Subject: Unloader for our punch-laser machines

We build punch-laser machines and want a linear gantry robot to go with them. It takes finished sheet parts off the table and stacks them on pallets, which an operator now does by hand. We expect to sell 120 a year.

The parts are oily and differ in outline, from 60 x 60 mm up to 25 kg. The farthest pallet is 2,400 mm along from the pick-up point. Stacks need 500 mm of height and the table 800 mm of reach across. We want 2 m/s along the beam and six parts a minute, two shifts a day. Neither part nor head may drop if power or air fails.

The machine offers two mounting places. One is a vertical face with three M16 threads, one above the other at 100 mm pitch, and 12 mm dowel holes midway between them. The other is a horizontal pad. Its outer row of threads lies 3,683 mm along from the face's threads and 353 mm below the middle one. From the pad's outer corner thread, 260 mm in front of the face, its M16 threads are at (0, 0), (80, 0), (150, 0), (0, 52), (150, 52) and (10, 141), with 12 mm dowels at (40, 0) and (10, 101). The first number runs toward the machine, the second back along the beam.

The aisle begins 1,800 mm in front of the vertical face. Below that face our frame is open 200 mm deep. The frame carries 700 kg at most. Our cabinet supplies 400 V three-phase, 230 V, 24 V and 3.6 kW in all, has room for the motors' drives, and has a two-channel emergency stop. Air is at 6 bar. EN 60204-1 applies.

The unloader should cost no more than EUR 28,000 to make. You have a general shop for cutting, forming, welding, machining and painting, and suppliers of castings, forgings, mouldings, profiles, heat treatment and electronics.

# The design

**What the brief asks of the structure**

I estimate the head at 130 kg, 155 kg with a part, and everything that travels at 230 kg with the motor's inertia. The head's weight acts about 0.5 m in front of the beam, so it twists the beam with 155 x 9.81 x 0.5 = 0.76 kN m. A run into an end stop at 2 m/s is the hardest load along the beam.

**Design decisions**

1. **A beam that resists twist.** Bending is small, twist is not: 230 kg at mid-span sag the beam by 2,260 x 3,500^3 / (48 x 210,000 x 1.6 x 10^8) = 0.06 mm. A 15 mm front plate and an 8 mm bent channel form a closed box, 410 high and 85 deep. Between its windows its torsion constant is about 3.5 x 10^7 mm4. With the head at mid-span, and the windows neglected, it turns about 0.00023 rad, or 0.25 mm at 1.1 m reach. The same sheets left open have about 5.5 x 10^5 mm4 and would give some 16 mm. Welding from cut sheet needs no pattern, which suits 120 a year and the cost aim.

2. **Straight rails on a welded beam.** Only the two rail seats are ground, 0.4 mm deep and in one holding, after stress relief and straightening. The lower rail is pushed against nine pins; the carriage sets the upper one parallel. The size 25 rails are 350 mm apart. Twist loads each of the four blocks with 0.76 / 0.35 / 2 = 1.1 kN.

3. **2 m/s along the beam: belt or rack.** A rack would put motor and gearbox, 10.6 kg, on the carriage. A belt leaves them on the beam and avoids a long lubricated rack, so the cost aim decides for the belt. It is HTD 8M, 30 wide, on 32-tooth pulleys.
   - Speed: 3,300 / 7 x 0.256 m = 121 m/min.
   - Rated force: 4.8 N m x 7 x 0.95 / 0.0407 m = 780 N.
   - The peak of 1,450 N gives 6.3 m/s2 on 230 kg. Above 1.4 m/s the controller eases a start to 1,000 N, to spare the supply. Two starts of 0.36 s and two stops of 0.32 s in 10 s average 505 N (rms).

4. **A lift that must not fall, within 3.6 kW.** The loaded head weighs 1,520 N. A 1.5 kW motor, 10:1 gearbox and 50 mm pinion give 4.8 x 10 x 0.95 / 0.025 = 1,820 N, so holding alone would use 84% of the rating. A larger motor would hold it with ease, but would still have to raise all of it: 1,520 N x 0.75 m/s = 1.1 kW, against 0.5 kW for the 680 N that a balancer leaves. A 63 mm air cylinder on a closed 10 l receiver therefore carries 840 N at the top and about 1,050 N at the bottom. The motor holds 680 N at most. If the air is lost, the 9 N m brake still holds 9 x 10 / 0.025 = 3,600 N.

5. **800 mm across: one slide or two.** One 800 mm stage would have to carry its saddles through the balancer's coupler under the deck. Two stages of 400 mm avoid that: the saddles stop 18 mm short of it. Both stages run under a fixed deck, so its nose doesn't move into the aisle. Drawn back, the bars pass under the beam into the open frame.
   - Upper stage: belt, 400 W, 580 mm/s. At 2 m/s2 its 75 kg need 150 N of 290 N rated.
   - Lower stage: 12 x 10 ball screw, 100 W, 500 mm/s. About 55 kg need 110 N of 180 N rated.
   - Each finishes in about 1 s, within the 1.5 s of a full travel.

6. **Gripping unknown outlines.** One shared vacuum line would leak at every uncovered cup. Fourteen modules on two bars each have their own ejector and check valve. Four modules carry one 46 mm cup, ten carry four of 24 mm. At -0.6 bar on the lips' inner diameters they pull 4 x 91 + 40 x 22.8 = 1,280 N. A 25 kg part at 6.3 m/s2, with an oily friction of 0.1, asks 25 x (9.81 + 6.3 / 0.1) = 1,820 N. The controller therefore holds it to 1.5 m/s2 along and across together, stops included: 25 x (9.81 + 1.5 / 0.1) = 620 N, half the pull. By the same rule it paces every part, from its weight in the cutting job and 91 N for each module whose vacuum switch has closed. A 5 kg part on two modules gets (91 / 5 - 9.81) x 0.1 = 0.84 m/s2, and would take 1.7 s to stop from the 1.4 m/s that a run of 2.4 m allows. So the controller also keeps the speed to 1.3 s times the part's acceleration, here 1.1 m/s. Stops then take up to 1.3 s, in which a person walks 1.6 x 1.3 = 2.1 m. A light barrier would thus stand in the aisle, so a guard must stay locked until the head is at rest. Each module gives 10 mm on a sprung plunger, for uneven stacks.

7. **Ending a runaway.** The travel's 230 kg bring 460 J, and the drive adds 58 J over 40 mm. Hydraulic absorbers rated 600 J take this at about 13 kN on average. Lift and upper cross stage have absorbers too; the lower stage, with about 10 J, needs only polyurethane buffers. All stand beyond the working ranges.

8. **Stiff where it hangs, light where it moves.** Carriage, side plates, rail strips and deck are 6061. The deck is 12 thick; the side plates' sills run on to its nose, and a cross plate ties both rail strips to it.

**Making the pieces**

- Beam, pedestal, foot, trays: S235 and DC01, cut, bent and welded as needed, then painted. The end frame's pad and the foot are machined after welding.
- Carriage, deck, side plates, yokes: 6061 plate, milled. The two rail strips are alike, so one programme makes both.
- Cross slide and suction bars: 6063 profile, sawn and drilled. The slide's rail and screw-block seats are milled in one set-up, which lines the screw up with its rails.
- Pins, spacers, washers, plungers: turned from bar.
- Rack in C45, induction-hardened; pinion in 16MnCr5, case-hardened.
- Bought: rails, motors, gearboxes, pulleys, belts, ball screw, absorbers, balancer, cups, ejectors, chains.

**Cables and hoses**

Four cable chains serve travel, lift and both cross stages. Each motor has one hybrid cable. The last chain carries only the fourteen vacuum hoses. A 6 mm2 earth line runs to mast, deck and cross slide; toothed washers earth painted sheets.

**Assembly**

1. Weld, relieve, straighten, grind and paint the beam. Fit pedestal, travel drive and end frame.
2. Fit idler, belt with its two anchors, rails with blocks, stops, receiver and tray.
3. On a bench, join carriage plate, lift rails, rack, drive and balancer. An eccentric sets the backlash.
4. Mount the carriage, screw the belt's anchors to it, add the side plates and lift absorbers.
5. Build the deck with its belt drive and raise it onto two dowels. One sits in a round hole and one in a slot, so their distance need not be exact.
6. Hang the cross slide, fit hood and covers, then hang the bars with their modules.
7. Set encoder zeros, test brake and stops, align to the host.

For service, a pin locks the lift at two heights and a valve dumps the balancer's air. The cross belt's jaws come out through a window in the deck.

**Check against the brief**

| Target | Verdict |
|---|---|
| 2,400 / 500 / 800 mm | Met: 2,400, 500 and 400 + 400 |
| 2 m/s | Met by gearing: 2.01 m/s. Missed with 25 kg: at 1.5 m/s2 a run of 2.4 m reaches only (1.5 x 2.4)^0.5 = 1.9 m/s. Missed too by lighter parts on few cups: 5 kg on two modules is kept to 1.3 x 0.84 = 1.1 m/s |
| Six parts a minute | To be tested: 3 s of travel, about 2.5 s of lifting and 1 s for gripping make 6.5 s, or 7.6 s with 25 kg, whose run takes 2.6 s. Missed by a part that its cups hold to 0.4 m/s2: its run takes 2.4 / (1.3 x 0.4) + 1.3 = 5.9 s, which makes 10.9 s |
| 25 kg | Missed at 6.3 m/s2: 1,280 N against 1,820 N. Met at 1.5 m/s2 with all cups covered and a friction of 0.1: 1,280 N against 620 N; grip on oiled sheet to be tested |
| 60 x 60 mm parts | To be tested: four small cups span 52.5 mm, which leaves 3.75 mm on each side, so the part must lie square under such a group |
| No drop | Head: met at rest, 3,600 N against 1,520 N; stopping from full speed to be tested. Part: check valves hold the vacuum; holding time to be tested. Missed if power fails at speed: the carriage coasts into an absorber at 460 / 0.04 / 230 = 50 m/s2. The drives must brake gently on its own energy, with their 24 V buffered |
| Aisle at 1,800 mm | Met: 1,607 mm, and 1,621 with the absorber used up |
| Safety of people in the aisle | Missed: nothing yet keeps them out of the head's reach until it is at rest |
| 200 mm under the face | Met: 142 mm in the working range, and at most 142 + 14 + 3 + 20 = 179 with absorber and buffers used up |
| Mounting places | Met: bolts and dowels follow the given patterns |
| 700 kg | Not shown: an estimate of 625 kg, 650 kg with a part, leaves only 7%; to be summed from the model's pieces and weighed before release |
| 3.6 kW | To be tested: all motors at their ratings would take 3.5 kW, and with 96 W at 24 V leave 4 W for losses. So the controller runs the lift alone, at up to 3,400 x 0.75 / 0.95 = 2,680 W. Travel runs with the cross stages' 500 W. Its full push at 2 m/s would take 1,450 x 2 / 0.95 = 3,050 W; eased to 1,000 N above 1.4 m/s, it takes 1,450 x 1.4 / 0.95 = 2,140 W at most. Either way at least 820 W are left for losses |
| Supplies, emergency stop, EN 60204-1 | Connector box, cables and earth line are drawn. The emergency stop's circuit and the drives in the cabinet aren't yet; to be drawn, then tested |
| Two shifts | Grease manifolds serve travel and lift blocks; life to be tested |
| EUR 28,000 | Not costed. The belt, the welded beam and sawn profiles serve it; shop hours and suppliers' prices must be added up before release |

Trade-offs I accept:
- The lowered head may sway at about 11 Hz, an estimate to be tested; it may need settling time.
- A heavy part that covers few cups travels more slowly; the controller sets its pace by weight and vacuum switches. This one stays open until the buyer answers point 3 below.
- The travel and lift absorbers have little reserve: 520 of 600 J and 125 of 150 J.
- The cross stages have no brakes and can be pushed when off.
- The lift chain bends tightly and needs cables made for small radii.

To do next, as the model below has none of this yet; all four points hold up release:

1. The locked guard: its line along the aisle, its gates for the pallets, and a lock that opens only with the head at rest.
2. Braking through a power cut: what holds up the 24 V of the drives and of the emergency stop for 1.3 s, and whether the buyer's cabinet has room for it.
3. Ask the buyer whether 1.9 m/s will do for 25 kg, and a lower speed and fewer than six parts a minute for parts on few cups. Above 91 / 2 / 9.81 = 4.6 kg per module the rule allows no travel at all; if he has such parts, the bars need more modules.
4. The controller's rules: easing the travel, running the lift alone, and pacing each part, in the lift's starts and stops too.

design.py (build123d, millimetres) builds the pieces and their assembly, and ends with product, the parts list, where each made piece names the folder of its shop programs. Its other words: bodies: what moves as one, the first standing still; joins: how the copies of a body hold; joints: a tree, each at 0 in the pose drawn; stops: copies that meet at the end of a range; couples: gears, screws, belts and cables; springs: their two ends; cables: drawn only; order: each copy with the way it comes from, and how far; show: about six seconds of the product at work; stands: false if it is held, hung or bolted down; mounted: what a wall, door or bench holds; part_of: the larger machine; carries: the load of its use; yearly: how many are made in a year; spec: the ratings, loads, sizes and flows of such a product; drives: what moves each axis; tools: tool points with their payload. Part 1 of 5:

FILE: design.py
import math
from collections import namedtuple
from functools import cache

from build123d import *


# y runs along the beam from its motor end, x = 0 is its rail face, heights count from its underside.
# Everything that travels counts y from the middle of the carriage.

# ---------------------------------------------------------------- catalogue sizes
PITCH = {3: 0.5, 4: 0.7, 5: 0.8, 6: 1, 8: 1.25, 10: 1.5, 12: 1.75, 16: 2}
CLEARANCE = {3: 3.4, 4: 4.5, 5: 5.5, 6: 6.6, 8: 9, 10: 11, 12: 13.5, 16: 17.5}
COUNTERBORE = {4: 8, 5: 10, 6: 11, 8: 15, 10: 18}
CAP_HEAD = {3: (5.5, 2.5), 4: (7, 3), 5: (8.5, 4), 6: (10, 5), 8: (13, 6), 10: (16, 8), 16: (24, 14)}  # ISO 4762: head, key
BUTTON_HEAD = {4: (7.6, 2.2, 2.5), 5: (9.5, 2.75, 3), 6: (10.5, 3.3, 4)}  # ISO 7380: head, height, key
HEX_HEAD = {6: (10, 4), 8: (13, 5.3)}  # ISO 4017: across flats, height
STANDARD = {"Screw": "ISO4762", "Button screw": "ISO7380", "Bolt": "ISO4017"}
LEAD_IN, PRESS, BEARING_PRESS, SPACER_PLAY = 0.5, 0.04, 0.015, 0.2
SLOT_WASHER_T, DRIVE_WASHER_T = 2, 1.6  # ISO 7089 M10 and M8
TOOTHED = {4: (4.3, 8, 0.5), 5: (5.3, 10, 0.6), 6: (6.4, 11, 0.7)}  # DIN 6798 A, pressed flat: hole, outside, thickness
DOWEL_D, DOWEL_L, DOWEL_SEAT = 6, 20, 5.98  # ISO 2338, and the reamer of the piece that keeps it
DOWEL_SLIP, DOWEL_FLOAT = 6.05, 2  # the hole and the slot that slip over a pair of dowels, and the slot's length between centres
BIG_DOWEL_D, BIG_DOWEL_L, BIG_DOWEL_SEAT, BIG_DOWEL_SLIP = 12, 32, 11.98, 12.05
SEAT_DEPTH, SEAT_PLAY = 2, 1  # a rail or block is pushed against one flank of its milled seat
GROUND = 0.4  # what the grinder takes off a welded face

Guide = namedtuple("Guide", "rail_w rail_h rail_m hole sunk height width length along across block_m rail_l")  # ISO 12090
TRAVEL_GUIDE = Guide(23, 22, 6, 7, 9, 36, 48, 84, 35, 35, 6, 2940)
LIFT_GUIDE = Guide(20, 17.5, 5, 6, 8.5, 30, 44, 78, 36, 32, 5, 1140)
HEAD_GUIDE = Guide(15, 15, 4, 4.5, 5.3, 28, 34, 61, 26, 26, 4, 880)
RAIL_PITCH, UNION_L = 60, 10
STRIP_W, STRIP_T = 15, 0.3

Absorber = namedtuple("Absorber", "m length stroke rod_d cap_d cap_l nut_d joules")  # hydraulic; each takes its axis and the part at full speed, with the drive still pushing
TRAVEL_ABSORBER = Absorber(33, 110, 40, 10, 25, 12, 40, 600)  # 230 kg with the rotor at 2 m/s, and 1450 N: 520 J
LIFT_ABSORBER = Absorber(20, 75, 15, 6, 17, 8, 27, 150)  # 225 kg with the rotor at 0.75 m/s, and 4100 N: 125 J
CROSS_ABSORBER = Absorber(14, 60, 12, 4, 12, 5, 19, 30)  # 75 kg with the rotor at 0.58 m/s, and 500 N: 19 J
FINE_PITCH, LOCK_NUT_T, PISTON_L, OVERRUN = 1.5, 6, 8, 2  # overrun: from a range's end to where its absorber touches
Mount = namedtuple("Mount", "length width axis over span corner")  # of an absorber; axis: above its base, over: above its axis
TRAVEL_MOUNT, LIFT_MOUNT, CROSS_MOUNT = Mount(40, 64, 22, 22, 48, 8), Mount(40, 66, 18, 18, 44, 0), Mount(20, 38, 13, 12, 26, 0)

Servo = namedtuple("Servo", "size length flange spigot circle m shaft_d shaft_l")
TRAVEL_SERVO = Servo(100, 200, 12, 95, 115, 8, 19, 40)
LIFT_SERVO = Servo(100, 240, 12, 95, 115, 8, 19, 40)  # longer by its brake
CROSS_SERVO = Servo(60, 125, 7, 50, 70, 5, 14, 30)
REACH_SERVO = Servo(40, 105, 5, 30, 46, 4, 8, 25)
SOCKET_M, SOCKET_AXIS, SOCKET_BACK, SOCKET_L, PLUG_L, GLAND_L = 17, 11, 50, 8, 30, 10  # a motor's socket: above its side, and ahead of its rear end; its thread and its plug

Gearbox = namedtuple("Gearbox", "ratio flange spigot nose body length circle m shaft_d shoulder tip servo drop")
TRAVEL_GEARBOX = Gearbox(7, 90, 80, 50, 86, 100, 100, 6, 22, 53, 92, TRAVEL_SERVO, 0)
LIFT_GEARBOX = Gearbox(10, 90, 80, 12, 86, 107, 100, 6, 22, 16, 39, LIFT_SERVO, 70)  # right-angle
CROSS_GEARBOX = Gearbox(10, 60, 40, 3, 60, 72, 52, 5, 14, 14, 35, CROSS_SERVO, 0)
HUB_Z, HUB_GRIP, SLIT = 12, 3, 1  # clamping hubs: the screw's place, the jaw under its head, the slit
COUPLING_L, COUPLING_D, COUPLING_HUB, SCREW_END_D = 28, 22, 10, 6
SUN_D = 12  # the gearboxes' teeth are left out
KEY, KEY_PLAY = {22: (6, 2.8), 14: (5, 2.3)}, 0.3  # DIN 6885: width and depth in the hub; the room over the key

Bearing = namedtuple("Bearing", "bore outer width ring")
B6004, B6000, B608 = Bearing(20, 42, 12, 27), Bearing(10, 26, 8, 15.1), Bearing(8, 22, 7, 12.5)

Belt = namedtuple("Belt", "pitch teeth tip_d flange_d pulley_w track rim width back centres")  # HTD
TRAVEL_BELT = Belt(8, 32, 80.1, 100, 42, 32, 2, 30, 2.2, 2920)  # the track between the flanges keeps the belt off the floor of the carriage's groove
CROSS_BELT = Belt(5, 30, 46.6, 54, 22, 19, 1.5, 15, 1.5, 550)
TAKE_UP, RESERVE = 20, 5  # the length of the belts' tensioning slots, and what is left of it on a new belt

Chain = namedtuple("Chain", "radius height width pitch fixed moving fixed_mount moving_mount seam", defaults=[None])  # a mount: its side, how far it stands proud
TRAVEL_CHAIN = Chain(141, 35, 110, 46, 1200, 272, ("outer", 0), ("inner", 0), 80)  # seam: the foot of the bend, this far under its centre, stays with the fixed run
LIFT_CHAIN = Chain(62, 32, 40, 25, 295, 95, ("left", 7), ("right", 1))
CROSS_CHAIN = Chain(102, 36, 40, 33, 420, 52, ("left", 8), ("outer", 0))
REACH_CHAIN = Chain(125, 40, 78, 32, 487, 419, ("outer", 0), ("end", 7))
CHAIN_END, CHAIN_SIDE, CHAIN_BAR, CHAIN_MOUNT = 40, 5, 3, 9

# ---------------------------------------------------------------- ranges
TRAVEL, LIFT, CROSS, REACH = (-295, 2105), (-490, 10), (-5, 395), (-395, 5)
PLUNGE = 10

# ---------------------------------------------------------------- beam
BEAM_L, BEAM_H, BEAM_D = 3550, 410, 85
FRONT_T, BACK_T, BACK_R, BACK_INSET = 15, 8, 10, 8
EYE_R, EYE_D, EYE_Z = 36, 38, 434
SLOT_Y, SLOT_W, SLOT_H = (280, 3220), 68, 294
SMALL_HOLES = [(400, 286), (1578, 286), (3500, 134)]
RIB_Y, RIB_H = (725, 1325, 1925, 2525), 310
RAIL_Y, RAIL_Z = 35, (30, 380)
RAIL_STOP_L = 20
SEAT_END = RAIL_Y + TRAVEL_GUIDE.rail_l + RAIL_STOP_L + 15
DATUM_PINS, DATUM_PITCH, DATUM_L, DATUM_PROUD = 9, 360, 14, 4  # the lower rail is pushed against a row of pins, and the upper one is set parallel by the carriage
PULLEY_Y, PULLEY_Z, PULLEY_X = 67, 268, -18
IDLER_Y = PULLEY_Y + TRAVEL_BELT.centres
PULLEY_WINDOW_L, PULLEY_WINDOW_H = 112, 96
SIGHT_X, SIGHT_W, SIGHT_H = 42, 8, 136
GEAR_PLATE_T, GEAR_PLATE_W, GEAR_PLATE_H = 20, 106, 188
MOTOR_WINDOW_L, MOTOR_WINDOW_H = 134, 200
IDLER_FLANGE_D, IDLER_FLANGE_T, IDLER_SHOULDER_D, IDLER_PILOT = 72, 16, 26, 10
WASHER_D, WASHER_T, WASHER_BOSS = 42, 3, 2.5
STOP_L, STOP_H, STOP_T, STOP_Z, STOP_SPAN = 118, 50, 58, 147, 60
SPARE_STOP_Y = 2902
CAM_Y, CAM_Z, CAM_L, CAM_H, CAM_T = 355, 92, 96, 40, 12
REST_Y, REST_L, REST_W, REST_T, REST_X = (240, 3160), 100, 40, 20, 43
LIGHT_Y, LIGHT_L, LIGHT_W, LIGHT_H, LIGHT_X = 590, 510, 34, 34, 47
FRAME_Y, FRAME_T, FRAME_X, FRAME_W, FRAME_TOP = 160, 50, 105, 235, 530
FRAME_WINDOW_Z, FRAME_WINDOW_W, FRAME_WINDOW_H, FRAME_WALL = (262, 362, 462), 165, 62, 37
FRAME_PAD_H = 354  # as tall as the beam's web, to lead the head's moment into both flanges
FRAME_DOWEL_Z, HOST_DOWEL_Z = (165, 312), (312, 412)
PEDESTAL_T, PEDESTAL_Y, PEDESTAL_Z = 25, (3148, 3294, 3440), (32, 380)
TONGUE_Y, TONGUE_Z, TONGUE_H = 3120, (17, 393), 39
POST_Y, POST_W = 3612, 50
FOOT_Z, FOOT_END, FOOT_W, FOOT_NECK, FOOT_STEP, TOE_H = 9, 3875, 225, 95, 115, 37
FOOT_T, TOE_LIFT, LEVELLER_L = 25 - GROUND, 3, 25  # the ground foot stands proud of the pedestal's toe
GUSSET_T, GUSSET_H = 12, 260
SETTING_L, SETTING_H = 40, 30
TRAY_X, TRAY_Y, TRAY_Z, TRAY_L, TRAY_W, TRAY_H, SHEET = 50, 188, 472, 1598, 165, 48, 2
BRACKET_T, BRACKET_W, BRACKET_WEB, BRACKET_FOOT = 4, 120, 77, 22
BRACKET_Y = (TRAY_Y + BRACKET_W / 2, TRAY_Y + TRAY_L, 3114)
BOX_Y, BOX_Z, BOX_L, BOX_H, BOX_T = 3420, 250, 160, 120, 55
VALVE_Y, VALVE_L, VALVE_H, VALVE_T = 3250, 100, 50, 36
RECEIVER_Y, RECEIVER_D, RECEIVER_L, RECEIVER_AXIS, RECEIVER_PORT = 2800, 160, 560, 90, 25  # 10 litres
LIGHT_HOLE_Y = LIGHT_Y + LIGHT_L / 2 + 45

# ---------------------------------------------------------------- carriage
CARRIAGE_Y = 620
CARRIAGE_T, WAIST, EAR, TONGUE = 32, 155, 200, 125
CARRIAGE_Z = (-95, -5, 75, 335, 435)  # tongue, lower ear, waist, upper ear, top
BLOCK_SEAT, BLOCK_SEAT_Y = 1.6, 112
CARRIAGE_BACK = GROUND + BLOCK_SEAT - TRAVEL_GUIDE.height
CARRIAGE_FRONT = CARRIAGE_BACK - CARRIAGE_T
TRAVEL_BLOCK_Y = 162
BELT_X = PULLEY_X - TRAVEL_BELT.pulley_w / 2
BELT_Z = PULLEY_Z + TRAVEL_BELT.tip_d / 2
BELT_GROOVE_W, BELT_GROOVE_D = 14, 22
ANCHOR_W, ANCHOR_H, CLAMP_T = 54, 36, 10
ANCHOR_L, ANCHOR_TEETH, ANCHOR_SUNK = 66, 8, 10  # the length and the teeth of the standard clamp plate for HTD 8M
CLAMP_SPAN, BELT_SQUEEZE = 34, 0.3  # the clamp presses on the belt's back before it lands on its anchor
ANCHOR_NOTCH_Z = 255  # the anchors lie within the waist, so that they stay off the pulleys to the end of the absorbers' stroke
GREASE_Z, GREASER_L, LIFT_GREASER_L, LIFT_GREASER = 200, 36, 60, (45, 140)
ABSORBER_X = -26
ARM_T, ARM_Y, ARM_Z, ARM_TIP = 25, (116, EAR), 415, 24  # reaches over the beam to the far absorber
STOP_LUG_S, STOP_LUG_X, STOP_LUG_AXIS = 50, 42, 27
LIFT_STOP_T, LIFT_STOP_X, LIFT_STOP_Z = 25, -125, (87, 177)
LOCK_X, LOCK_M, LOCK_D, LOCK_L, LOCK_STROKE, LOCKED_LIFTS = -88, 20, 12, 28, 12, (0, -250)  # a pin holds the lift at these places for service
LIFT_RAIL_Y, LIFT_BLOCK_Z = 100, (-45, 226)
MAST_T, MAST_Y, MAST_W, MAST_SHIFT, MAST_FOOT, MAST_REACH, MAST_LIP, MAST_EAR = 5, 32, 78, 63, 345, 182, 30, 780
TRAVEL_BEND = (121, -102, TRAY_Z + SHEET + TRAVEL_CHAIN.radius)
MAST_TOP = TRAVEL_BEND[2] + TRAVEL_CHAIN.radius - TRAVEL_CHAIN.height - MAST_FOOT
MODULE, PINION_TEETH, PINION_W, BACKLASH = 2, 25, 24, 0.15
PINION_Y, PINION_X = 37, -137
FELT_TEETH, FELT_W, FELT_X, FELT_BORE, FELT_M = 18, 18, -133, 12, 10
RACK_S, RACK_TEETH, RACK_BELOW = 20, 94, 8  # teeth in all, and below the pinion
DRIVE_PLATE_T, DRIVE_PLATE_W, DRIVE_PLATE_Z, DRIVE_X = 15, 92, (-95, 80), -138
DRIVE_POST_W, DRIVE_POST_H, DRIVE_POST_Y, DRIVE_POST_Z, DRIVE_SPAN = 56, 26, 17, (-82, 62), 32
THROW, ECCENTRIC_D, ECCENTRIC_PILOT, ECCENTRIC_KEY, ECCENTRIC_T = 1, 18, 12, 24, 6  # it moves the pinion 0.55 either way
BALANCER_X, BALANCER_Y, BALANCER_TOP = -183, -60, 340
BALANCER_S, BALANCER_CAP, BALANCER_BOLTS, BALANCER_WH = 75, 40, 56.5, 37  # ISO 15552, bore 63
BALANCER_STROKE, BALANCER_SPARE = 540, 3  # the lift's absorbers end its travel while the piston is still that far from a cap
BALANCER_L, PIPE_CLIP_Z, PORT_OUT = 121 + BALANCER_STROKE, -200, 11
PIPE_D, PIPE_X, PIPE_Y, PIPE_TOP = 12, -BALANCER_S / 2 - PORT_OUT, 5 - BALANCER_S / 2, 20
ROD_SHOULDER = -BALANCER_L - BALANCER_WH - LIFT[1] - OVERRUN - LIFT_ABSORBER.stroke - BALANCER_SPARE
HANGER_H, HANGER_NECK = 55, (-62, -5)

# ---------------------------------------------------------------- lift
SIDE_T, SIDE_Y, SIDE_TOP, SIDE_REAR = 15, 135, 793, -71
BRACE_X, BRACE_Z, BRACE_LEAN, BRACE_W = -421, 51, 20, 63  # a point of the front edge, its lean, its width along x
UPRIGHT_W, SILL_H = 72, 50
REAR_BRACE_TOP, REAR_BRACE_END, REAR_BRACE_W = (-45, -65), 138, 80
LIFT_EYE = (-352, 238)
RAIL_STRIP_W, RAIL_STRIP_T, RAIL_STRIP_Z = 70, 40, 215
SILL_NOSE, SILL_NOSE_H, SILL_KNEE, HAUNCH_Z = -1140, 24, -1000, -200  # the sills run on to the deck's nose
BRACE_HOLES = [(-4, -182), (27, -223)]
RAIL_SEAT_X = CARRIAGE_FRONT - LIFT_GUIDE.height
STRIP_BACK = RAIL_SEAT_X + SEAT_DEPTH
REBATE_X, REBATE_Y = PINION_X + PINION_W - 3, PINION_Y + MODULE * (PINION_TEETH / 2 - 1) + RACK_S  # the rack's seat and shoulder
CROSS_PLATE_T, CROSS_PLATE_TOP = 15, -130
SIDE_SCREW_PITCH = 130
DECK_X, DECK_W, DECK_T, DECK_Z = (-1146, 143), 300, 12, -364
DECK_UNDER = DECK_Z - DECK_T
ROD_ANCHOR_L, ROD_ANCHOR_W, ROD_ANCHOR_H, NOSE_HOLE_D, COUPLER_T, FLOAT = 64, 56, 20, 48, 15, 2
LIFT_BEND = (STRIP_BACK - RAIL_STRIP_T - 3 - LIFT_CHAIN.radius, 114, 425)
CROSS_BEND = (-1160, 180, -329)
REACH_BEND = (-241, -197, -229)
COVER_BOTTOM, LIP_TOP, COVER_SEAM, COVER_REAR, COVER_TOP, COVER_SLANT_L = -381, -314, -678, -48, 47, 215
HOOD_X, HOOD_END, HOOD_TOP = -820, -500, REACH_BEND[2] + REACH_CHAIN.radius + SHEET
NOTCH_Z, NOTCH_X, HOOD_TAB = -161, -748, 26
CLINCH_HOLE, CLINCH_D, CLINCH_H = 6.4, 8.7, 2.2  # self-clinching nut M5
SEAM_HOLES, SLANT_HOLES = [(-810, -242), (-688, -233)], (175, 195)
GROMMET_D, WALL_GROMMET_D, BAR_GROMMET_D, BIG_GROMMET_D = 20, 16, 20, 30
LINES_HOLE = (REACH_BEND[0] - REACH_CHAIN.fixed + CHAIN_END / 2, REACH_BEND[2] + REACH_CHAIN.radius - REACH_CHAIN.height / 2 - 3)
SWITCH_HOLE, CHAIN_HOLE = (-16, DECK_Z + 24), (CROSS_BEND[0] + CROSS_CHAIN.fixed + 35, CROSS_BEND[2] + CROSS_CHAIN.radius - CROSS_CHAIN.height / 2)
CONDUIT_D, CONDUIT_R, CONDUIT_X, CONDUIT_TAPER, CONDUIT_END, HOLDER_X = 38, 114, -1085, 12, -808, -868
REGULATOR = (-292, 186)
FILTER = (-400, 22)
NODE_X, BOARD_X, BOARD_Y, BOARD_L, BOARD_W, BOARD_LIFT, OUTLET_Y = -630, -490, 38, 80, 60, 10, 10
CASE_L, CASE_W, CASE_H, CASE_WALL, LID_T, CASE_GLAND = 140, 80, 36, 3, 4, 15
EJECTOR_X, EJECTOR_Y, EJECTOR_PITCH, EJECTOR_HEAD, EJECTOR_W, EJECTOR_H = -462, -80, 15, 35, 100, 85
CROSS_RAIL_X, CROSS_RAIL_Y = -1115, 112
CROSS_PULLEY_X = -760
CROSS_IDLER_X = CROSS_PULLEY_X + CROSS_BELT.centres
CROSS_PULLEY_TOP = DECK_UNDER - 2
SET_SCREW_L = 12
JAW_WINDOW_X, JAW_WINDOW_L, JAW_WINDOW_W = -360, 52, 46
PIN_TIP, PIN_THREAD, PIN_KEY = -38, 20, 5
SLIDER_S, SLIDER_T, JACK_S, JACK_W, JACK_L = 25, 12, 15, 40, 45
SLIDE_STOP_L, SLIDE_STOP_W, SLIDE_STOP_H, SLIDE_STOP_Y = 15, 44, 46, 65

# ---------------------------------------------------------------- cross slide
SADDLE_X, SADDLE_L, SADDLE_W, SADDLE_T = (-1060, -680), 104, 262, 20
SADDLE_TOP = DECK_UNDER - HEAD_GUIDE.height
SADDLE_SUNK = 9.5  # the screws' threads fill the slide's web
JAW_L, JAW_W, JAW_H = 40, 16, 24
SLIDE_X, SLIDE_W, SLIDE_H, SLIDE_WALL = (-1100, -170), 180, 52, 8
SLIDE_TOP = SADDLE_TOP - SADDLE_T
WEB_UNDER, SLIDE_BOTTOM = SLIDE_TOP - SLIDE_WALL, SLIDE_TOP - SLIDE_H
END_PLATE_ARM, END_PLATE_LAP = 235, 5
END_COVER_L, END_COVER_H, END_PLATE_HOLES = 124, 40, (140, 190)
REACH_RAIL_X, REACH_RAIL_Y = -1080, 58
SCREW_Z, SCREW_X, SCREW_D, SCREW_LEAD = (WEB_UNDER + SLIDE_BOTTOM) / 2, (-660, -187), 12, 10
HOUSING_L, HOUSING_W, SUPPORT_L, RETAINER_S, RETAINER_T = 72, 66, 15, 36, 5
RINGS_PROUD = 0.3  # the retainer presses on the outer rings, whatever their widths
CABLE_HOLE_X, CABLE_HOLE_Z = -1084, SCREW_Z
COVER_POST_X, UNDER_COVER_W, UNDER_COVER_T = -990, 72, 1.5

# ---------------------------------------------------------------- suction bars
YOKE_X, YOKE_L, YOKE_H, YOKE_NOTCH = (-635, -260), 60, 34, 22
YOKE_TOP = WEB_UNDER - HEAD_GUIDE.height
RISER = (38, 78)
NUT_BUFFER_D, NUT_BUFFER_L, NUT_BUFFER_Y, NUT_BUFFER_Z = 18, (32, 20), 28, 9  # a pair meets each bearing block 3 beyond the range
BRIDGE_T, NUT_D, NUT_FLANGE, NUT_L = 15, 24, 8, 40
BAR_X, BAR_Y, BAR_TOP, BAR_T, BAR_WALL, SKIRT_T, SKIRT_H = (-667, 82), 180, -396, 16, 14, 4, 36
BAR_UNDER = BAR_TOP - BAR_T
PLACE_X, PLACE_PITCH, PLACES = -577, 57, 12
SINGLE_PLACES, QUAD_PLACES = (0, 3), (5, 7, 9, 10, 11)
MODULE_L, MODULE_W, MODULE_H, MODULE_ROOM, BLANK_H = 56, 60, 86, 63, 50
MODULE_R, PLUG_SUNK, PLUG_THREAD = 1, 0.5, 7
MODULE_TOP = BAR_UNDER - PLUNGE
CUP_H, CUP_PITCH, GALLERY_Z = 14, PLACE_PITCH / 2, 14
SPRING_D, SPRING_WIRE, SPRING_FREE, SPRING_BORE, SPRING_SEAT = 24, 1.6, 53, 26, 33
PLUNGER_D, PLUNGER_M, PLUNGER_THREAD, PLUNGER_OVER = 12, 10, 14, 10
BUSH_D, BUSH_L, BUSH_FLANGE, BUSH_FLANGE_D = 18, 50, 3, 25  # long enough that a cup's side rub can't lock the plunger
MODULE_PIN_Y, MODULE_PIN_L, MODULE_PIN_HOLE = 21, 28, 6.3  # the pin keeps a module from turning, and off its bar's walls
PILOT_L, FLATS_ACROSS, FLATS_L = 12, 10, 4.5  # the pilot takes side loads off the plunger's thread; flats for a spanner
PLUNGER_SEAT = SPRING_SEAT + PILOT_L
CLIP_GROOVE, CLIP_T, CLIP_ROOM = 9, 1.1, 1.15  # DIN 6799
RELIEF_D, RELIEF_L, ELBOW_THREAD, PLUNGER_BORE, SPRING_COILS = 7.8, 3, 7, 4.5, 7
GUARD_X, GUARD_Y, GUARD_W, GUARD_H, GUARD_FLOOR = (-662, -548), 184, 48, 38, -598
HOSE_D, HOSE_HOLE_X, HOSE_HOLE_D = 4, -636, 18
BAR_GROMMET_X, BAR_GROMMET_Z = HOSE_HOLE_X + 7, BAR_TOP - 41  # the hoses leave the bars' walls below the heads of the saddles' screws
UPRIGHT_TOP, UPRIGHT_BOTTOM, UPRIGHT_L = -306, -496, 50

BEAM = Pos(0, 0, CUP_H + MODULE_H - MODULE_TOP)  # z = 0 lies at the cups' lips; the host's table and the pallets are lower
CAR = BEAM * Pos(0, CARRIAGE_Y, 0)
UP = (Align.CENTER, Align.CENTER, Align.MIN)
DOWN = (Align.CENTER, Align.CENTER, Align.MAX)
WAYS = {"+X": (1, 0, 0), "-X": (-1, 0, 0), "+Y": (0, 1, 0), "-Y": (0, -1, 0), "+Z": (0, 0, 1), "-Z": (0, 0, -1)}


# ---------------------------------------------------------------- patterns and places
def both(offset, middle=0):
    return [middle - offset, middle + offset]


def grid(us, vs):
    return [(u, v) for u in us for v in vs]


def row(middle, pitch, count):
    return [middle + pitch * (k - (count - 1) / 2) for k in range(count)]


def polar(r, angle):
    return r * math.cos(math.radians(angle)), r * math.sin(math.radians(angle))


def frame(origin, up, along=None):
    """The place whose z points up, and whose x points along."""
    return Location(Plane(origin, x_dir=WAYS.get(along), z_dir=WAYS[up]))


def on(way, level, points):
    """Seats on a face that looks that way; points are the other two coordinates, in the order x, y, z."""
    axis = "XYZ".index(way[1])
    return [frame((*p[:axis], level, *p[axis:]), way) for p in points]


def under(places, level, points):
    """Seats that look down the z of each place."""
    return [at * seat for at in places for seat in on("-Z", level, points)]


def over(places, level, points):
    return [at * seat for at in places for seat in on("+Z", level, points)]


def bolt_square(circle):
    return [polar(circle / 2, 45 + 90 * k) for k in range(4)]


def rail_holes(guide):
    return grid(row(guide.rail_l / 2, RAIL_PITCH, int((guide.rail_l - 30) // RAIL_PITCH) + 1), [0])


def block_holes(guide):
    return grid(both(guide.along / 2), both(guide.across / 2))


def motor_seat(box):
    """Where the motor's flange lies, on a straight or a right-angle gearbox."""
    return frame((-box.drop, 0, -box.length), "+X", "-Z") if box.drop else Pos(0, 0, -box.length)


def plug_seat(servo):
    """Where the keyed plug stands on a motor: on the smallest at the rear, else on a socket that looks toward the flange."""
    return frame((6, 0, -servo.length), "-Z") if servo is REACH_SERVO else Pos(servo.size / 2 + SOCKET_AXIS, 0, SOCKET_BACK - servo.length)


def clamp_seat(shaft_d, z, m):
    """The seat of the screw that draws a slit hub shut on its shaft."""
    return frame((HUB_GRIP + SLIT / 2, (shaft_d + m) / 2 + 1, z), "+X")


def chain_seats(chain, part, grip=0):
    """The tapped holes of an end link. The bend is at +x; the fixed run lies above the moving one."""
    run, (side, proud), sign = (chain.fixed, chain.fixed_mount, 1) if part == "fixed" else (chain.moving, chain.moving_mount, -1)
    if side == "end":
        return on("-X", -run - proud - grip, grid(both(chain.width / 2 - 10), both(chain.height / 4, sign * (chain.radius - chain.height / 2))))
    if side in ("left", "right"):
        out = 1 if side == "left" else -1
        points = grid([10 - run], both(chain.height / 4, sign * (chain.radius - chain.height / 2)))
        return on("+Y" if out > 0 else "-Y", out * (chain.width / 2 + proud + grip), points)
    out = sign if side == "outer" else -sign
    level = sign * (chain.radius - chain.height * (side == "inner")) + out * grip
    return on("+Z" if out > 0 else "-Z", level, grid([CHAIN_END / 2 - run], both(chain.width / 4)))


def stand_out(absorber):
    """How far an absorber's cap stands out of its mount."""
    return LOCK_NUT_T + absorber.stroke + absorber.cap_l


def mount_seats(places, mount, way, level):
    """The two screws of each absorber's mount, whose x points away from its base."""
    return [at * seat for at in places for seat in on(way, level, grid(both(mount.span / 2), [-mount.length / 2]))]


def brace_x(z):
    """The front edge of the side plates' long brace."""
    return BRACE_X + (z - BRACE_Z) * math.tan(math.radians(BRACE_LEAN))


def place_x(k):
    return PLACE_X + k * PLACE_PITCH


def conduit_y(x):
    """How far the straight legs of the conduit loop lie from the middle."""
    dx, dy = polar(CONDUIT_R, 90 - CONDUIT_TAPER)
    return dy - (x - CONDUIT_X - dx) * math.tan(math.radians(CONDUIT_TAPER))


BACK_AT = Pos(FRONT_T, 0, 0)
GEAR_PLATE_AT = Pos(FRONT_T, PULLEY_Y, PULLEY_Z)
TRAVEL_GEAR_AT = frame((FRONT_T + GEAR_PLATE_T, PULLEY_Y, PULLEY_Z), "-X", "+Z")
TRAVEL_MOTOR_AT = TRAVEL_GEAR_AT * motor_seat(TRAVEL_GEARBOX)
TRAVEL_PULLEY_AT = frame((PULLEY_X, PULLEY_Y, PULLEY_Z), "-X", "+Z")
IDLER_AT = frame((0, IDLER_Y, PULLEY_Z), "-X", "+Z")
IDLER_BEARING_Z = [TRAVEL_BELT.rim - PULLEY_X, TRAVEL_BELT.pulley_w - TRAVEL_BELT.rim - PULLEY_X - B6004.width]
TRAVEL_WASHERS_AT = [frame((-IDLER_BEARING_Z[1] - B6004.width, y, PULLEY_Z), "-X") for y in (PULLEY_Y, IDLER_Y)]
TRAVEL_RAILS_AT = [frame((GROUND, RAIL_Y, z), "-X", "+Y") for z in RAIL_Z]
DATUM_SEATS = on("-X", -DATUM_PROUD, grid(row(RAIL_Y + TRAVEL_GUIDE.rail_l / 2, DATUM_PITCH, DATUM_PINS), [RAIL_Z[0] + (TRAVEL_GUIDE.rail_w + DOWEL_D) / 2]))
RAIL_STOPS_AT = [frame((GROUND, y, z), "-X", "+Y") for y, z in grid(both((TRAVEL_GUIDE.rail_l + RAIL_STOP_L) / 2, RAIL_Y + TRAVEL_GUIDE.rail_l / 2), RAIL_Z)]
STOP_AT = frame((0, PULLEY_Y, STOP_Z), "-X", "+Y")
STOP_LUG_AT = frame((STOP_LUG_X, CARRIAGE_Y + TRAVEL[1] + ARM_Y[1] + OVERRUN + stand_out(TRAVEL_ABSORBER), BEAM_H - BACK_INSET + STOP_LUG_AXIS), "-Y", "+Z")
CAM_AT = frame((0, CAM_Y, CAM_Z), "-X", "+Y")
LIGHT_AT = frame((LIGHT_X, LIGHT_Y, BACK_INSET), "-Z", "+Y")
LIGHT_GROMMET_AT = frame((LIGHT_X, LIGHT_HOLE_Y, BACK_INSET), "-Z")
BOX_AT = frame((BEAM_D, BOX_Y, BOX_Z), "+X", "+Y")
VALVE_AT = frame((BEAM_D, VALVE_Y, BOX_Z), "+X", "+Y")
RECEIVER_AT = frame((BEAM_D, RECEIVER_Y, BOX_Z + RECEIVER_PORT), "+X", "+Y")
FRAME_AT = Pos(FRAME_X, FRAME_Y, 0)
FRAME_PAD_AT = Pos(BEAM_D, FRAME_Y, BEAM_H / 2)
FRAME_DOWELS = on("+X", FRAME_X, grid([FRAME_Y], FRAME_DOWEL_Z))
PEDESTAL_AT = Pos(FRONT_T, BEAM_L, 0)
FOOT_AT = Pos(FRONT_T + PEDESTAL_T, POST_Y, FOOT_Z)
LEVELLERS = on("+Z", LEVELLER_L, [(50, 55), *grid([20, FOOT_W - 20], [FOOT_END - POST_Y - FOOT_STEP / 2])])
SETTINGS_AT = [frame((FRONT_T, BEAM_L + SETTING_L / 2, z), "-X", "+Y") for z in PEDESTAL_Z]
TRAYS_AT = [Pos(TRAY_X, TRAY_Y + TRAY_L * (k + 0.5), TRAY_Z) for k in range(2)]
BRACKETS_AT = [Pos(BRACKET_WEB, y, BEAM_H - BACK_INSET) for y in BRACKET_Y]

CARRIAGE_AT = Pos(CARRIAGE_FRONT, 0, 0)
TRAVEL_BLOCKS_AT = [frame((GROUND, y, z), "-X", "+Y") for y, z in grid(both(TRAVEL_BLOCK_Y), RAIL_Z)]
LIFT_BLOCKS_AT = [frame((RAIL_SEAT_X, y, z), "+X", "+Z") for y, z in grid(both(LIFT_RAIL_Y), LIFT_BLOCK_Z)]
ANCHORS_AT = [Pos(BELT_X, y, BELT_Z) for y in both(WAIST - ANCHOR_L / 2)]
TRAVEL_MOUNT_AT = frame((ABSORBER_X, PULLEY_Y + STOP_L / 2 + OVERRUN + stand_out(TRAVEL_ABSORBER) - CARRIAGE_Y - TRAVEL[0], STOP_Z), "-Y", "+X")
LIFT_STOP_AT = Pos(0, WAIST, 0)
LOCK_AT = frame((LOCK_X, WAIST + LIFT_STOP_T, sum(LIFT_STOP_Z) / 2), "+Y")
ARM_AT = Pos(CARRIAGE_BACK, 0, ARM_Z)
GREASERS_AT = [frame((CARRIAGE_FRONT + CARRIAGE_T / 2, s * WAIST, GREASE_Z), way, "+Z") for s, way in ((-1, "-Y"), (1, "+Y"))]
LIFT_GREASER_AT = frame((CARRIAGE_FRONT, *LIFT_GREASER), "-X", "+Z")
TRAVEL_SWITCH_AT = frame((CARRIAGE_FRONT, 0, CAM_Z + 5), "-X")
MAST_AT = Pos(CARRIAGE_BACK, MAST_Y, MAST_FOOT)
TRAVEL_CHAIN_AT = frame(TRAVEL_BEND, "-Z", "-Y")
DRIVE_PLATE_AT = Pos(DRIVE_X, PINION_Y, 0)
DRIVE_POSTS_AT = [frame((CARRIAGE_FRONT, DRIVE_POST_Y, z), "-X", "+Y") for z in DRIVE_POST_Z]
POST_DOWELS = over(DRIVE_POSTS_AT, 0, [(0, 0)]) + over(DRIVE_POSTS_AT[:1], CARRIAGE_FRONT - DRIVE_X, [(0, 0)])
DRIVE_HOLES = grid(both(DRIVE_SPAN / 2, DRIVE_POST_Y), DRIVE_POST_Z)
ECCENTRIC_AT = frame((DRIVE_X - DRIVE_PLATE_T, *DRIVE_HOLES[-1]), "-X", "+Z")
DRIVE_WASHERS_AT = on("-X", DRIVE_X - DRIVE_PLATE_T, DRIVE_HOLES[:-1])
LIFT_GEAR_AT = frame((DRIVE_X - DRIVE_PLATE_T, PINION_Y, 0), "+X", "+Z")
LIFT_MOTOR_AT = LIFT_GEAR_AT * motor_seat(LIFT_GEARBOX)
PINION_AT = frame((PINION_X, PINION_Y, 0), "+X", "+Z")
PINION_WASHER_AT = PINION_AT * Pos(0, 0, PINION_W)
FELT_AT = frame((FELT_X, PINION_Y - MODULE * (PINION_TEETH + FELT_TEETH) / 2, 0), "+X", "+Z")
BALANCER_AT = Pos(BALANCER_X, BALANCER_Y, BALANCER_TOP)
LIFT_CHAIN_AT = frame(LIFT_BEND, "+X", "+Z")
CHAIN_STAY_AT = Pos(DRIVE_X - DRIVE_PLATE_T, PINION_Y + DRIVE_PLATE_W / 2, 0)

RAIL_STRIPS_AT = [Pos(RAIL_SEAT_X, -LIFT_RAIL_Y, RAIL_STRIP_Z) * Rot(180, 0, 0), Pos(RAIL_SEAT_X, LIFT_RAIL_Y, RAIL_STRIP_Z)]
LIFT_RAILS_AT = [frame((RAIL_SEAT_X, y, RAIL_STRIP_Z - LIFT_GUIDE.rail_l / 2), "+X", "+Z") for y in both(LIFT_RAIL_Y)]
RACK_AT = Pos(REBATE_X, PINION_Y + MODULE * PINION_TEETH / 2, 0)
CROSS_PLATE_AT = Pos(REBATE_X, 0, DECK_Z)
LIFT_MOUNTS_AT = [frame((SIDE_REAR - 3 - LIFT_MOUNT.width / 2, SIDE_Y + SIDE_T + LIFT_MOUNT.axis, z - end + s * (OVERRUN + stand_out(LIFT_ABSORBER))), way, "+Y")
                  for z, end, s, way in zip(LIFT_STOP_Z, LIFT[::-1], (-1, 1), ("+Z", "-Z"))]
NEAR_SIDE_AT, FAR_SIDE_AT = Pos(0, -SIDE_Y, 0), Pos(0, SIDE_Y + SIDE_T, 0)
DECK_AT = Pos(0, 0, DECK_Z)
ROD_ANCHOR_AT = Pos(BALANCER_X, BALANCER_Y, DECK_UNDER - ROD_ANCHOR_H)
COUPLER_AT = ROD_ANCHOR_AT * Pos(0, 0, -COUPLER_T)
NEAR_COVER_AT, FAR_COVER_AT = Pos(0, -DECK_W / 2, 0), Pos(0, DECK_W / 2 + SHEET, 0)
HOOD_AT = Pos(HOOD_X, 0, DECK_Z)
HOLDERS_AT = [Pos(HOLDER_X, s * conduit_y(HOLDER_X), DECK_Z) * Rot(0, 0, -s * CONDUIT_TAPER) for s in (-1, 1)]
GROMMETS_AT = [*on("-X", HOOD_X, [SWITCH_HOLE]), *on("-Y", DECK_W / 2, [CHAIN_HOLE])]
BIG_GROMMET_AT = on("+Y", -DECK_W / 2, [LINES_HOLE])[0]
CONDUITS_AT = [Pos(CONDUIT_X, 0, DECK_Z + 2 + CONDUIT_D * (k + 0.5)) for k in range(2)]
REGULATOR_AT = frame((REGULATOR[0], SIDE_Y, REGULATOR[1]), "-Y", "+X")
FILTER_AT = frame((FILTER[0], SIDE_Y, FILTER[1]), "-Y", "+X")
NODE_AT = frame((NODE_X, 0, DECK_Z), "+Z", "+Y")
EJECTOR_AT = Pos(EJECTOR_X, EJECTOR_Y, DECK_Z)
CASE_AT = Pos(BOARD_X, BOARD_Y, DECK_Z)
BOARD_AT = CASE_AT * Pos(0, 0, BOARD_LIFT)
BOARD_HOLE_D = 3.2
BOARD_HOLES = grid(both(BOARD_L / 2 - 5), both(BOARD_W / 2 - 5))
CROSS_SWITCH_AT = Pos(SADDLE_X[0], -60, DECK_Z)
CROSS_RAILS_AT = [frame((CROSS_RAIL_X, y, DECK_UNDER), "-Z", "+X") for y in both(CROSS_RAIL_Y)]
CROSS_GEAR_AT = frame((CROSS_PULLEY_X, 0, DECK_Z), "-Z", "+X")
CROSS_MOTOR_AT = CROSS_GEAR_AT * motor_seat(CROSS_GEARBOX)
CROSS_PULLEY_AT, CROSS_IDLER_AT = [frame((x, 0, CROSS_PULLEY_TOP), "-Z", "+X") for x in (CROSS_PULLEY_X, CROSS_IDLER_X)]
SLIDER_AT = Pos(CROSS_IDLER_X, 0, DECK_Z)
JACK_AT = SLIDER_AT * Pos(RESERVE - SLIDER_S / 2 - JACK_L + JACK_S / 2, 0, 0)
SET_SCREW_SEAT = frame((CROSS_GEARBOX.shaft_d / 2 + KEY[CROSS_GEARBOX.shaft_d][1] - KEY_PLAY + SET_SCREW_L, 0, CROSS_BELT.pulley_w / 2), "+X")
SLIDE_STOPS_AT = [
    *(Pos(SADDLE_X[0] - SADDLE_L / 2 + CROSS[0] - OVERRUN - CROSS_ABSORBER.stroke, y, DECK_UNDER) for y in both(SLIDE_STOP_Y)),
    Pos(SADDLE_X[1] + SADDLE_L / 2 + CROSS[1] + OVERRUN + CROSS_ABSORBER.stroke, SLIDE_STOP_Y, DECK_UNDER) * Rot(0, 0, 180),
]
CROSS_CHAIN_AT, REACH_CHAIN_AT = frame(CROSS_BEND, "+Z", "-X"), Pos(REACH_BEND)

CROSS_BLOCKS_AT = [frame((x, y, DECK_UNDER), "-Z", "+X") for x, y in grid(SADDLE_X, both(CROSS_RAIL_Y))]
SADDLES_AT = [Pos(x, 0, SADDLE_TOP) for x in SADDLE_X]
CROSS_MOUNTS_AT = [frame((x + s * (SADDLE_L / 2 + CROSS_ABSORBER.stroke - stand_out(CROSS_ABSORBER)), SLIDE_STOP_Y, SADDLE_TOP + CROSS_MOUNT.axis), way, "+Z")
                   for x, s, way in zip(SADDLE_X, (-1, 1), ("-X", "+X"))]
JAWS_AT = [Pos(SADDLE_X[1], y, SADDLE_TOP) for y in both((JAW_W + CROSS_BELT.back) / 2, (CROSS_BELT.tip_d + CROSS_BELT.back) / 2)]
SLIDE_AT = Pos(0, 0, SLIDE_TOP)
SLIDE_GROMMET_AT = frame((CABLE_HOLE_X, SLIDE_W / 2, CABLE_HOLE_Z), "+Y")
END_PLATE_AT = Pos(SLIDE_X[0], 0, SLIDE_TOP)
END_COVER_AT = frame((SLIDE_X[0] - BRACKET_T, 0, SCREW_Z + 3), "-X", "+Y")
REACH_RAILS_AT = [frame((REACH_RAIL_X, y, WEB_UNDER), "-Z", "+X") for y in both(REACH_RAIL_Y)]
HOUSING_AT, SUPPORT_AT = [Pos(x, 0, SCREW_Z) for x in SCREW_X]
BALL_SCREW_AT = frame((SCREW_X[0], 0, SCREW_Z), "+X", "+Y")
SCREW_BEARING_Z = [-2 * B608.width, -B608.width, SCREW_X[1] - SCREW_X[0] + 1]
REACH_MOTOR_AT = BALL_SCREW_AT * Pos(0, 0, -HOUSING_L)
COUPLING_AT = BALL_SCREW_AT * Pos(0, 0, -56) * Rot(0, 0, -90)
COVER_POST_AT = Pos(COVER_POST_X, 0, WEB_UNDER)
UNDER_COVER_AT = Pos(0, 0, SLIDE_BOTTOM)

REACH_BLOCKS_AT = [frame((x, y, WEB_UNDER), "-Z", "+X") for x, y in grid(YOKE_X, both(REACH_RAIL_Y))]
YOKES_AT = [Pos(x, 0, YOKE_TOP) for x in YOKE_X]
BRIDGE_AT = Pos(YOKE_X[1] + YOKE_L / 2, 0, SCREW_Z)
NUT_AT = frame((YOKE_X[1] + YOKE_L / 2 + BRIDGE_T, 0, SCREW_Z), "+X", "+Y")
NUT_BUFFER_SEATS = on("-X", 0, grid(both(NUT_BUFFER_Y), [-NUT_BUFFER_Z])) + on("+X", BRIDGE_T, grid(both(NUT_BUFFER_Y), [NUT_BUFFER_Z]))
COUPLING_SEATS = [clamp_seat(d, z, 3) for d, z in zip((REACH_SERVO.shaft_d, SCREW_END_D), both((COUPLING_L - COUPLING_HUB) / 2, COUPLING_L / 2))]
NUT_HOLES = [polar(16, a) for a in (30, 150, 210, 330)]
BARS_AT = [Pos(0, y, BAR_TOP) for y in both(BAR_Y)]
SINGLES_AT, QUADS_AT = [[Pos(place_x(k), y, MODULE_TOP) for y in both(BAR_Y) for k in places] for places in (SINGLE_PLACES, QUAD_PLACES)]
MODULES_AT = SINGLES_AT + QUADS_AT
BLANKS_AT = [Pos(place_x(k), y, BAR_UNDER) for y in both(BAR_Y) for k in range(PLACES) if k not in SINGLE_PLACES + QUAD_PLACES]
CUP_HOLES = grid(both(CUP_PITCH / 2), both(CUP_PITCH / 2))
PLUG_SEATS = on("+Y", MODULE_W / 2, grid(both(CUP_PITCH / 2), [GALLERY_Z - MODULE_H])) + on("+X", MODULE_L / 2, [(0, GALLERY_Z - MODULE_H)])
CLIP_Z = PLUNGE + BAR_T + BUSH_FLANGE
ELBOW_Z = PLUNGE + BAR_T + PLUNGER_OVER
ELBOWS_AT = [at * Pos(0, 0, ELBOW_Z) * Rot(0, 0, 180) for at in MODULES_AT]
MODULE_PIN_AT = Pos(0, MODULE_PIN_Y, BAR_T - MODULE_PIN_L)
GUARDS_AT = [Pos(0, y, BAR_TOP) for y in both(GUARD_Y)]
BAR_GROMMETS_AT = [frame((BAR_GROMMET_X, s * (BAR_Y - MODULE_ROOM / 2 - BAR_WALL), BAR_GROMMET_Z), way) for s, way in ((-1, "+Y"), (1, "-Y"))]
UPRIGHT_AT = Pos(BAR_X[0], REACH_BEND[1] - REACH_CHAIN.width / 2, BAR_TOP)

ABSORBERS = [("Travel", TRAVEL_ABSORBER, [("carriage", TRAVEL_MOUNT_AT), ("beam", STOP_LUG_AT)]),
             ("Lift", LIFT_ABSORBER, [("lift", at) for at in LIFT_MOUNTS_AT]), ("Cross", CROSS_ABSORBER, [("cross slide", at) for at in CROSS_MOUNTS_AT])]
EARTH_LUG_T, EARTH_LUG_L = 1, 22
EARTH_LUGS_AT = [frame((CARRIAGE_BACK + MAST_T, 150, 610), "+X", "+Z"), frame((CARRIAGE_BACK + MAST_T, 120, 610), "+X", "-Z"),
                 frame((-520, 113, DECK_Z), "+Z", "+X"), frame((-545, 113, DECK_Z), "+Z", "-X"), frame((-1000, SLIDE_W / 2, SCREW_Z), "+Y", "-X")]  # in and out on mast and deck, in on the slide

# ---------------------------------------------------------------- screwed joints
SCREWED = []


class Screws:
    """One screwed joint: size, the thickness that it clamps, and the seats of its heads. Holes and screws both follow from it.
    earths: a toothed washer under each head bites through the coat, and earths what it clamps."""

    def __init__(self, body, m, length, grip, seats, sunk=0, kind="Screw", earths=False):
        washer = TOOTHED[m][2] if earths else 0
        self.body, self.m, self.length, self.sunk, self.kind = body, m, length, sunk, kind
        self.grip, self.seats, self.washer_seats = grip + washer, [seat * Pos(0, 0, washer) for seat in seats], seats if earths else []
        self.name = f"{kind} M{m}x{length}"
        first = sum(len(joint.seats) for joint in SCREWED if joint.name == self.name)
        self.copies = [f"{self.name}-{first + k + 1}" for k in range(len(seats))]
        first = sum(len(joint.washers) for joint in SCREWED if joint.m == m)
        self.washers = [f"Toothed washer M{m}-{first + k + 1}" for k in range(len(self.washer_seats))]
        SCREWED.append(self)


def buttons(body, m, grip, seats, length=10, earths=False):
    return Screws(body, m, length, grip, seats, kind="Button screw", earths=earths)


def rail_screws(body, guide, rails, length):
    grip = guide.rail_h - guide.sunk
    return Screws(body, guide.rail_m, length, grip, over(rails, grip, rail_holes(guide)), guide.sunk)


def block_screws(body, guide, blocks, length, plate, sunk):
    return Screws(body, guide.block_m, length, plate - sunk, over(blocks, guide.height + plate - sunk, block_holes(guide)), sunk)


def gearbox_screws(body, box, at, length, plate, sunk):
    return Screws(body, box.m, length, plate - sunk, over([at], plate - sunk, bolt_square(box.circle)), sunk)


def motor_screws(body, servo, at, length):
    return Screws(body, servo.m, length, servo.flange, under([at], -servo.flange, bolt_square(servo.circle)))


def hub_screw(body, servo, at):
    return Screws(body, 4, 12, HUB_GRIP, [at * clamp_seat(servo.shaft_d, HUB_Z, 4)])


def chain_screws(body, chain, at, part, grip, m=5, length=10):
    return buttons(body, m, grip, [at * seat for seat in chain_seats(chain, part, grip)], length)


LUG_T = 4
BOX_HOLES, LIGHT_HOLES = grid(both(BOX_L / 2 + 10), both(BOX_H / 2 - 15)), grid(both(LIGHT_L / 2 + 10), [0])
NODE_HOLES, HOLDER_HOLES = grid(both(85), [0]), grid([0], both(32))
REGULATOR_HOLES, FILTER_HOLES = grid([-50, -32], [0]), grid([0], both(12))
GREASER_HOLES, LIFT_GREASER_HOLES = [grid(both(length / 2 - 6), [0]) for length in (GREASER_L, LIFT_GREASER_L)]
VALVE_HOLES, RECEIVER_HOLES = grid([0], both(VALVE_H / 2 + 10)), grid(both(RECEIVER_L / 2 - 90), both(RECEIVER_D / 2 + 15))
CASE_HOLES, LID_HOLES = grid([0], both(CASE_W / 2 + 10)), grid(both(CASE_L / 2 - 6), both(CASE_W / 2 - 6))
COUPLER_HOLES = grid(both(ROD_ANCHOR_L / 2 - 8), both(ROD_ANCHOR_W / 2 - 8))

EJECTOR_L = len(MODULES_AT) * EJECTOR_PITCH + EJECTOR_HEAD
EJECTOR_HOLES = grid(both(EJECTOR_L / 2 - 10), [0, 35])
COVER_SCREW_Z = DECK_Z - DECK_T / 2

TRAVEL_RAIL_FIX = rail_screws("beam", TRAVEL_GUIDE, TRAVEL_RAILS_AT, 25)
RAIL_STOP_FIX = Screws("beam", 6, 25, 13, over(RAIL_STOPS_AT, 13, [(0, 0)]), 9)
PEDESTAL_FIX = Screws("beam", 10, 30, FRONT_T, on("-X", 0, grid(PEDESTAL_Y, PEDESTAL_Z)))
SETTING_FIX = Screws("beam", 10, 30, FRONT_T, over(SETTINGS_AT, FRONT_T, [(0, 0)]))
STOP_FIX = Screws("beam", 10, 50, 37, over([STOP_AT], 37, grid(both(STOP_SPAN / 2), [0])), STOP_T - 37)
CAM_FIX = Screws("beam", 5, 16, 6.5, over([CAM_AT], 6.5, grid(both(20), [0])), CAM_T - 6.5)
IDLER_FIX = Screws("beam", 8, 20, 7, over([IDLER_AT], 7, [polar(25, 120 * k) for k in range(3)]), IDLER_FLANGE_T - 7)
IDLER_END_FIX = Screws("beam", 8, 20, WASHER_T + WASHER_BOSS, over(TRAVEL_WASHERS_AT[1:], WASHER_T + WASHER_BOSS, [(0, 0)]))
PULLEY_END_FIX = Screws("travel pulley", 8, 20, WASHER_T + WASHER_BOSS, over(TRAVEL_WASHERS_AT[:1], WASHER_T + WASHER_BOSS, [(0, 0)]))
TRAVEL_GEAR_FIX = gearbox_screws("beam", TRAVEL_GEARBOX, TRAVEL_GEAR_AT, 25, GEAR_PLATE_T, 7)
TRAVEL_MOTOR_FIX = motor_screws("beam", TRAVEL_SERVO, TRAVEL_MOTOR_AT, 25)
TRAVEL_HUB_FIX = hub_screw("travel rotor", TRAVEL_SERVO, TRAVEL_MOTOR_AT)
GEAR_PLATE_HOLES = grid(both(32, PULLEY_Y), both(66, PULLEY_Z))
GEAR_PLATE_FIX = Screws("beam", 10, 30, FRONT_T + SLOT_WASHER_T, on("-X", -SLOT_WASHER_T, GEAR_PLATE_HOLES))
TENSION_HOLES, TENSION_OUT = grid([FRONT_T + GEAR_PLATE_T / 2], both(82, PULLEY_Z)), 38
TENSION_FIX = Screws("beam", 8, 80, TENSION_OUT + PULLEY_Y - GEAR_PLATE_W / 2, on("-Y", -TENSION_OUT, TENSION_HOLES), kind="Bolt")
FRAME_FIX = Screws("beam", 16, 55, FRAME_WALL, on("+X", FRAME_X + FRAME_WALL, grid([FRAME_Y], FRAME_WINDOW_Z[:2])))
HOST_FIX = Screws("beam", 16, 50, FRAME_W - FRAME_WALL - FRAME_WINDOW_W, on("-X", FRAME_X + FRAME_WALL + FRAME_WINDOW_W, grid([FRAME_Y], FRAME_WINDOW_Z)))
BRACKET_FIX = buttons("beam", 6, BRACKET_T, over(BRACKETS_AT, BRACKET_T, grid([-35], both(40))), earths=True)
TRAY_FIX = buttons("beam", 4, SHEET, on("+Z", TRAY_Z + SHEET, [(TRAY_X + TRAY_W - 20, y) for middle in BRACKET_Y for y in both(15, middle)]), 8, earths=True)
BOX_FIX = buttons("beam", 6, LUG_T, over([BOX_AT], LUG_T, BOX_HOLES))
VALVE_FIX = buttons("beam", 6, LUG_T, over([VALVE_AT], LUG_T, VALVE_HOLES))
RECEIVER_FIX = buttons("beam", 6, LUG_T, over([RECEIVER_AT], LUG_T, RECEIVER_HOLES), 12)
LIGHT_FIX = buttons("beam", 6, LUG_T, over([LIGHT_AT], LUG_T, LIGHT_HOLES))
TRAY_CHAIN_FIX = chain_screws("beam", TRAVEL_CHAIN, Pos(0, CARRIAGE_Y, 0) * TRAVEL_CHAIN_AT, "fixed", SHEET, 6)

TRAVEL_BLOCK_FIX = block_screws("carriage", TRAVEL_GUIDE, TRAVEL_BLOCKS_AT, 30, CARRIAGE_T - BLOCK_SEAT, 8)
LIFT_BLOCK_FIX = block_screws("carriage", LIFT_GUIDE, LIFT_BLOCKS_AT, 30, CARRIAGE_T, 8)
ANCHOR_HOLES = grid(both(7, CARRIAGE_FRONT + CARRIAGE_T / 2), [BELT_Z - 26])
ANCHOR_FIX = Screws("carriage", 6, 70, ANCHOR_L - ANCHOR_SUNK, on("-Y", ANCHOR_SUNK - WAIST, ANCHOR_HOLES) + on("+Y", WAIST - ANCHOR_SUNK, ANCHOR_HOLES), ANCHOR_SUNK)
CLAMP_FIX = Screws("carriage", 5, 20, CLAMP_T, over(ANCHORS_AT, CLAMP_T, grid(both(21.5), both(CLAMP_SPAN / 2))))
ARM_FIX = Screws("carriage", 8, 40, 23, on("-X", CARRIAGE_BACK - 23, grid(row(sum(ARM_Y) / 2, 30, 3), [ARM_Z + 9])), CARRIAGE_T - 23)
TRAVEL_MOUNT_FIX = Screws("carriage", 8, 25, 9, mount_seats([TRAVEL_MOUNT_AT], TRAVEL_MOUNT, "-X", -TRAVEL_MOUNT.axis - 9), 9)
LIFT_STOP_FIX = Screws("carriage", 10, 50, LIFT_STOP_T, on("+Y", WAIST + LIFT_STOP_T, grid([CARRIAGE_FRONT + CARRIAGE_T / 2], row(sum(LIFT_STOP_Z) / 2, 33, 3))))
GREASER_FIX = Screws("carriage", 5, 30, 20, over(GREASERS_AT, 20, GREASER_HOLES))
LIFT_GREASER_FIX = Screws("carriage", 5, 30, 20, over([LIFT_GREASER_AT], 20, LIFT_GREASER_HOLES))
MAST_FIX = Screws("carriage", 6, 20, MAST_T, on("+X", CARRIAGE_BACK + MAST_T, grid(both(24, MAST_Y + MAST_W / 2), [MAST_FOOT + 14, MAST_FOOT + 72])), earths=True)
MAST_EARTH_FIX = buttons("carriage", 6, EARTH_LUG_T, over(EARTH_LUGS_AT[:2], EARTH_LUG_T, [(0, 0)]), earths=True)
MAST_CHAIN_FIX = chain_screws("carriage", TRAVEL_CHAIN, TRAVEL_CHAIN_AT, "moving", MAST_T, 6, 12)
POST_FIX = Screws("carriage", 8, 40, 23, on("+X", CARRIAGE_FRONT + 23, DRIVE_HOLES), CARRIAGE_T - 23)
DRIVE_FIX = Screws("carriage", 8, 35, DRIVE_PLATE_T + DRIVE_WASHER_T, over(DRIVE_WASHERS_AT, DRIVE_WASHER_T, [(0, 0)]))
ECCENTRIC_FIX = Screws("carriage", 8, 50, DRIVE_PLATE_T + 2 * ECCENTRIC_T, over([ECCENTRIC_AT], ECCENTRIC_T, [(0, 0)]))
LIFT_GEAR_FIX = gearbox_screws("carriage", LIFT_GEARBOX, LIFT_GEAR_AT, 20, DRIVE_PLATE_T, 7)
LIFT_MOTOR_FIX = motor_screws("carriage", LIFT_SERVO, LIFT_MOTOR_AT, 25)
LIFT_HUB_FIX = hub_screw("lift rotor", LIFT_SERVO, LIFT_MOTOR_AT)
PINION_END_FIX = Screws("lift pinion", 8, 20, WASHER_T + WASHER_BOSS, over([PINION_WASHER_AT], WASHER_T + WASHER_BOSS, [(0, 0)]))
HANGER_FIX = Screws("carriage", 8, 40, 21, on("+X", CARRIAGE_FRONT + 21, grid(both(15, sum(HANGER_NECK) / 2), both(15, BALANCER_TOP + HANGER_H / 2))), CARRIAGE_T - 21)
BALANCER_HOLES = grid(both(BALANCER_BOLTS / 2), both(BALANCER_BOLTS / 2))
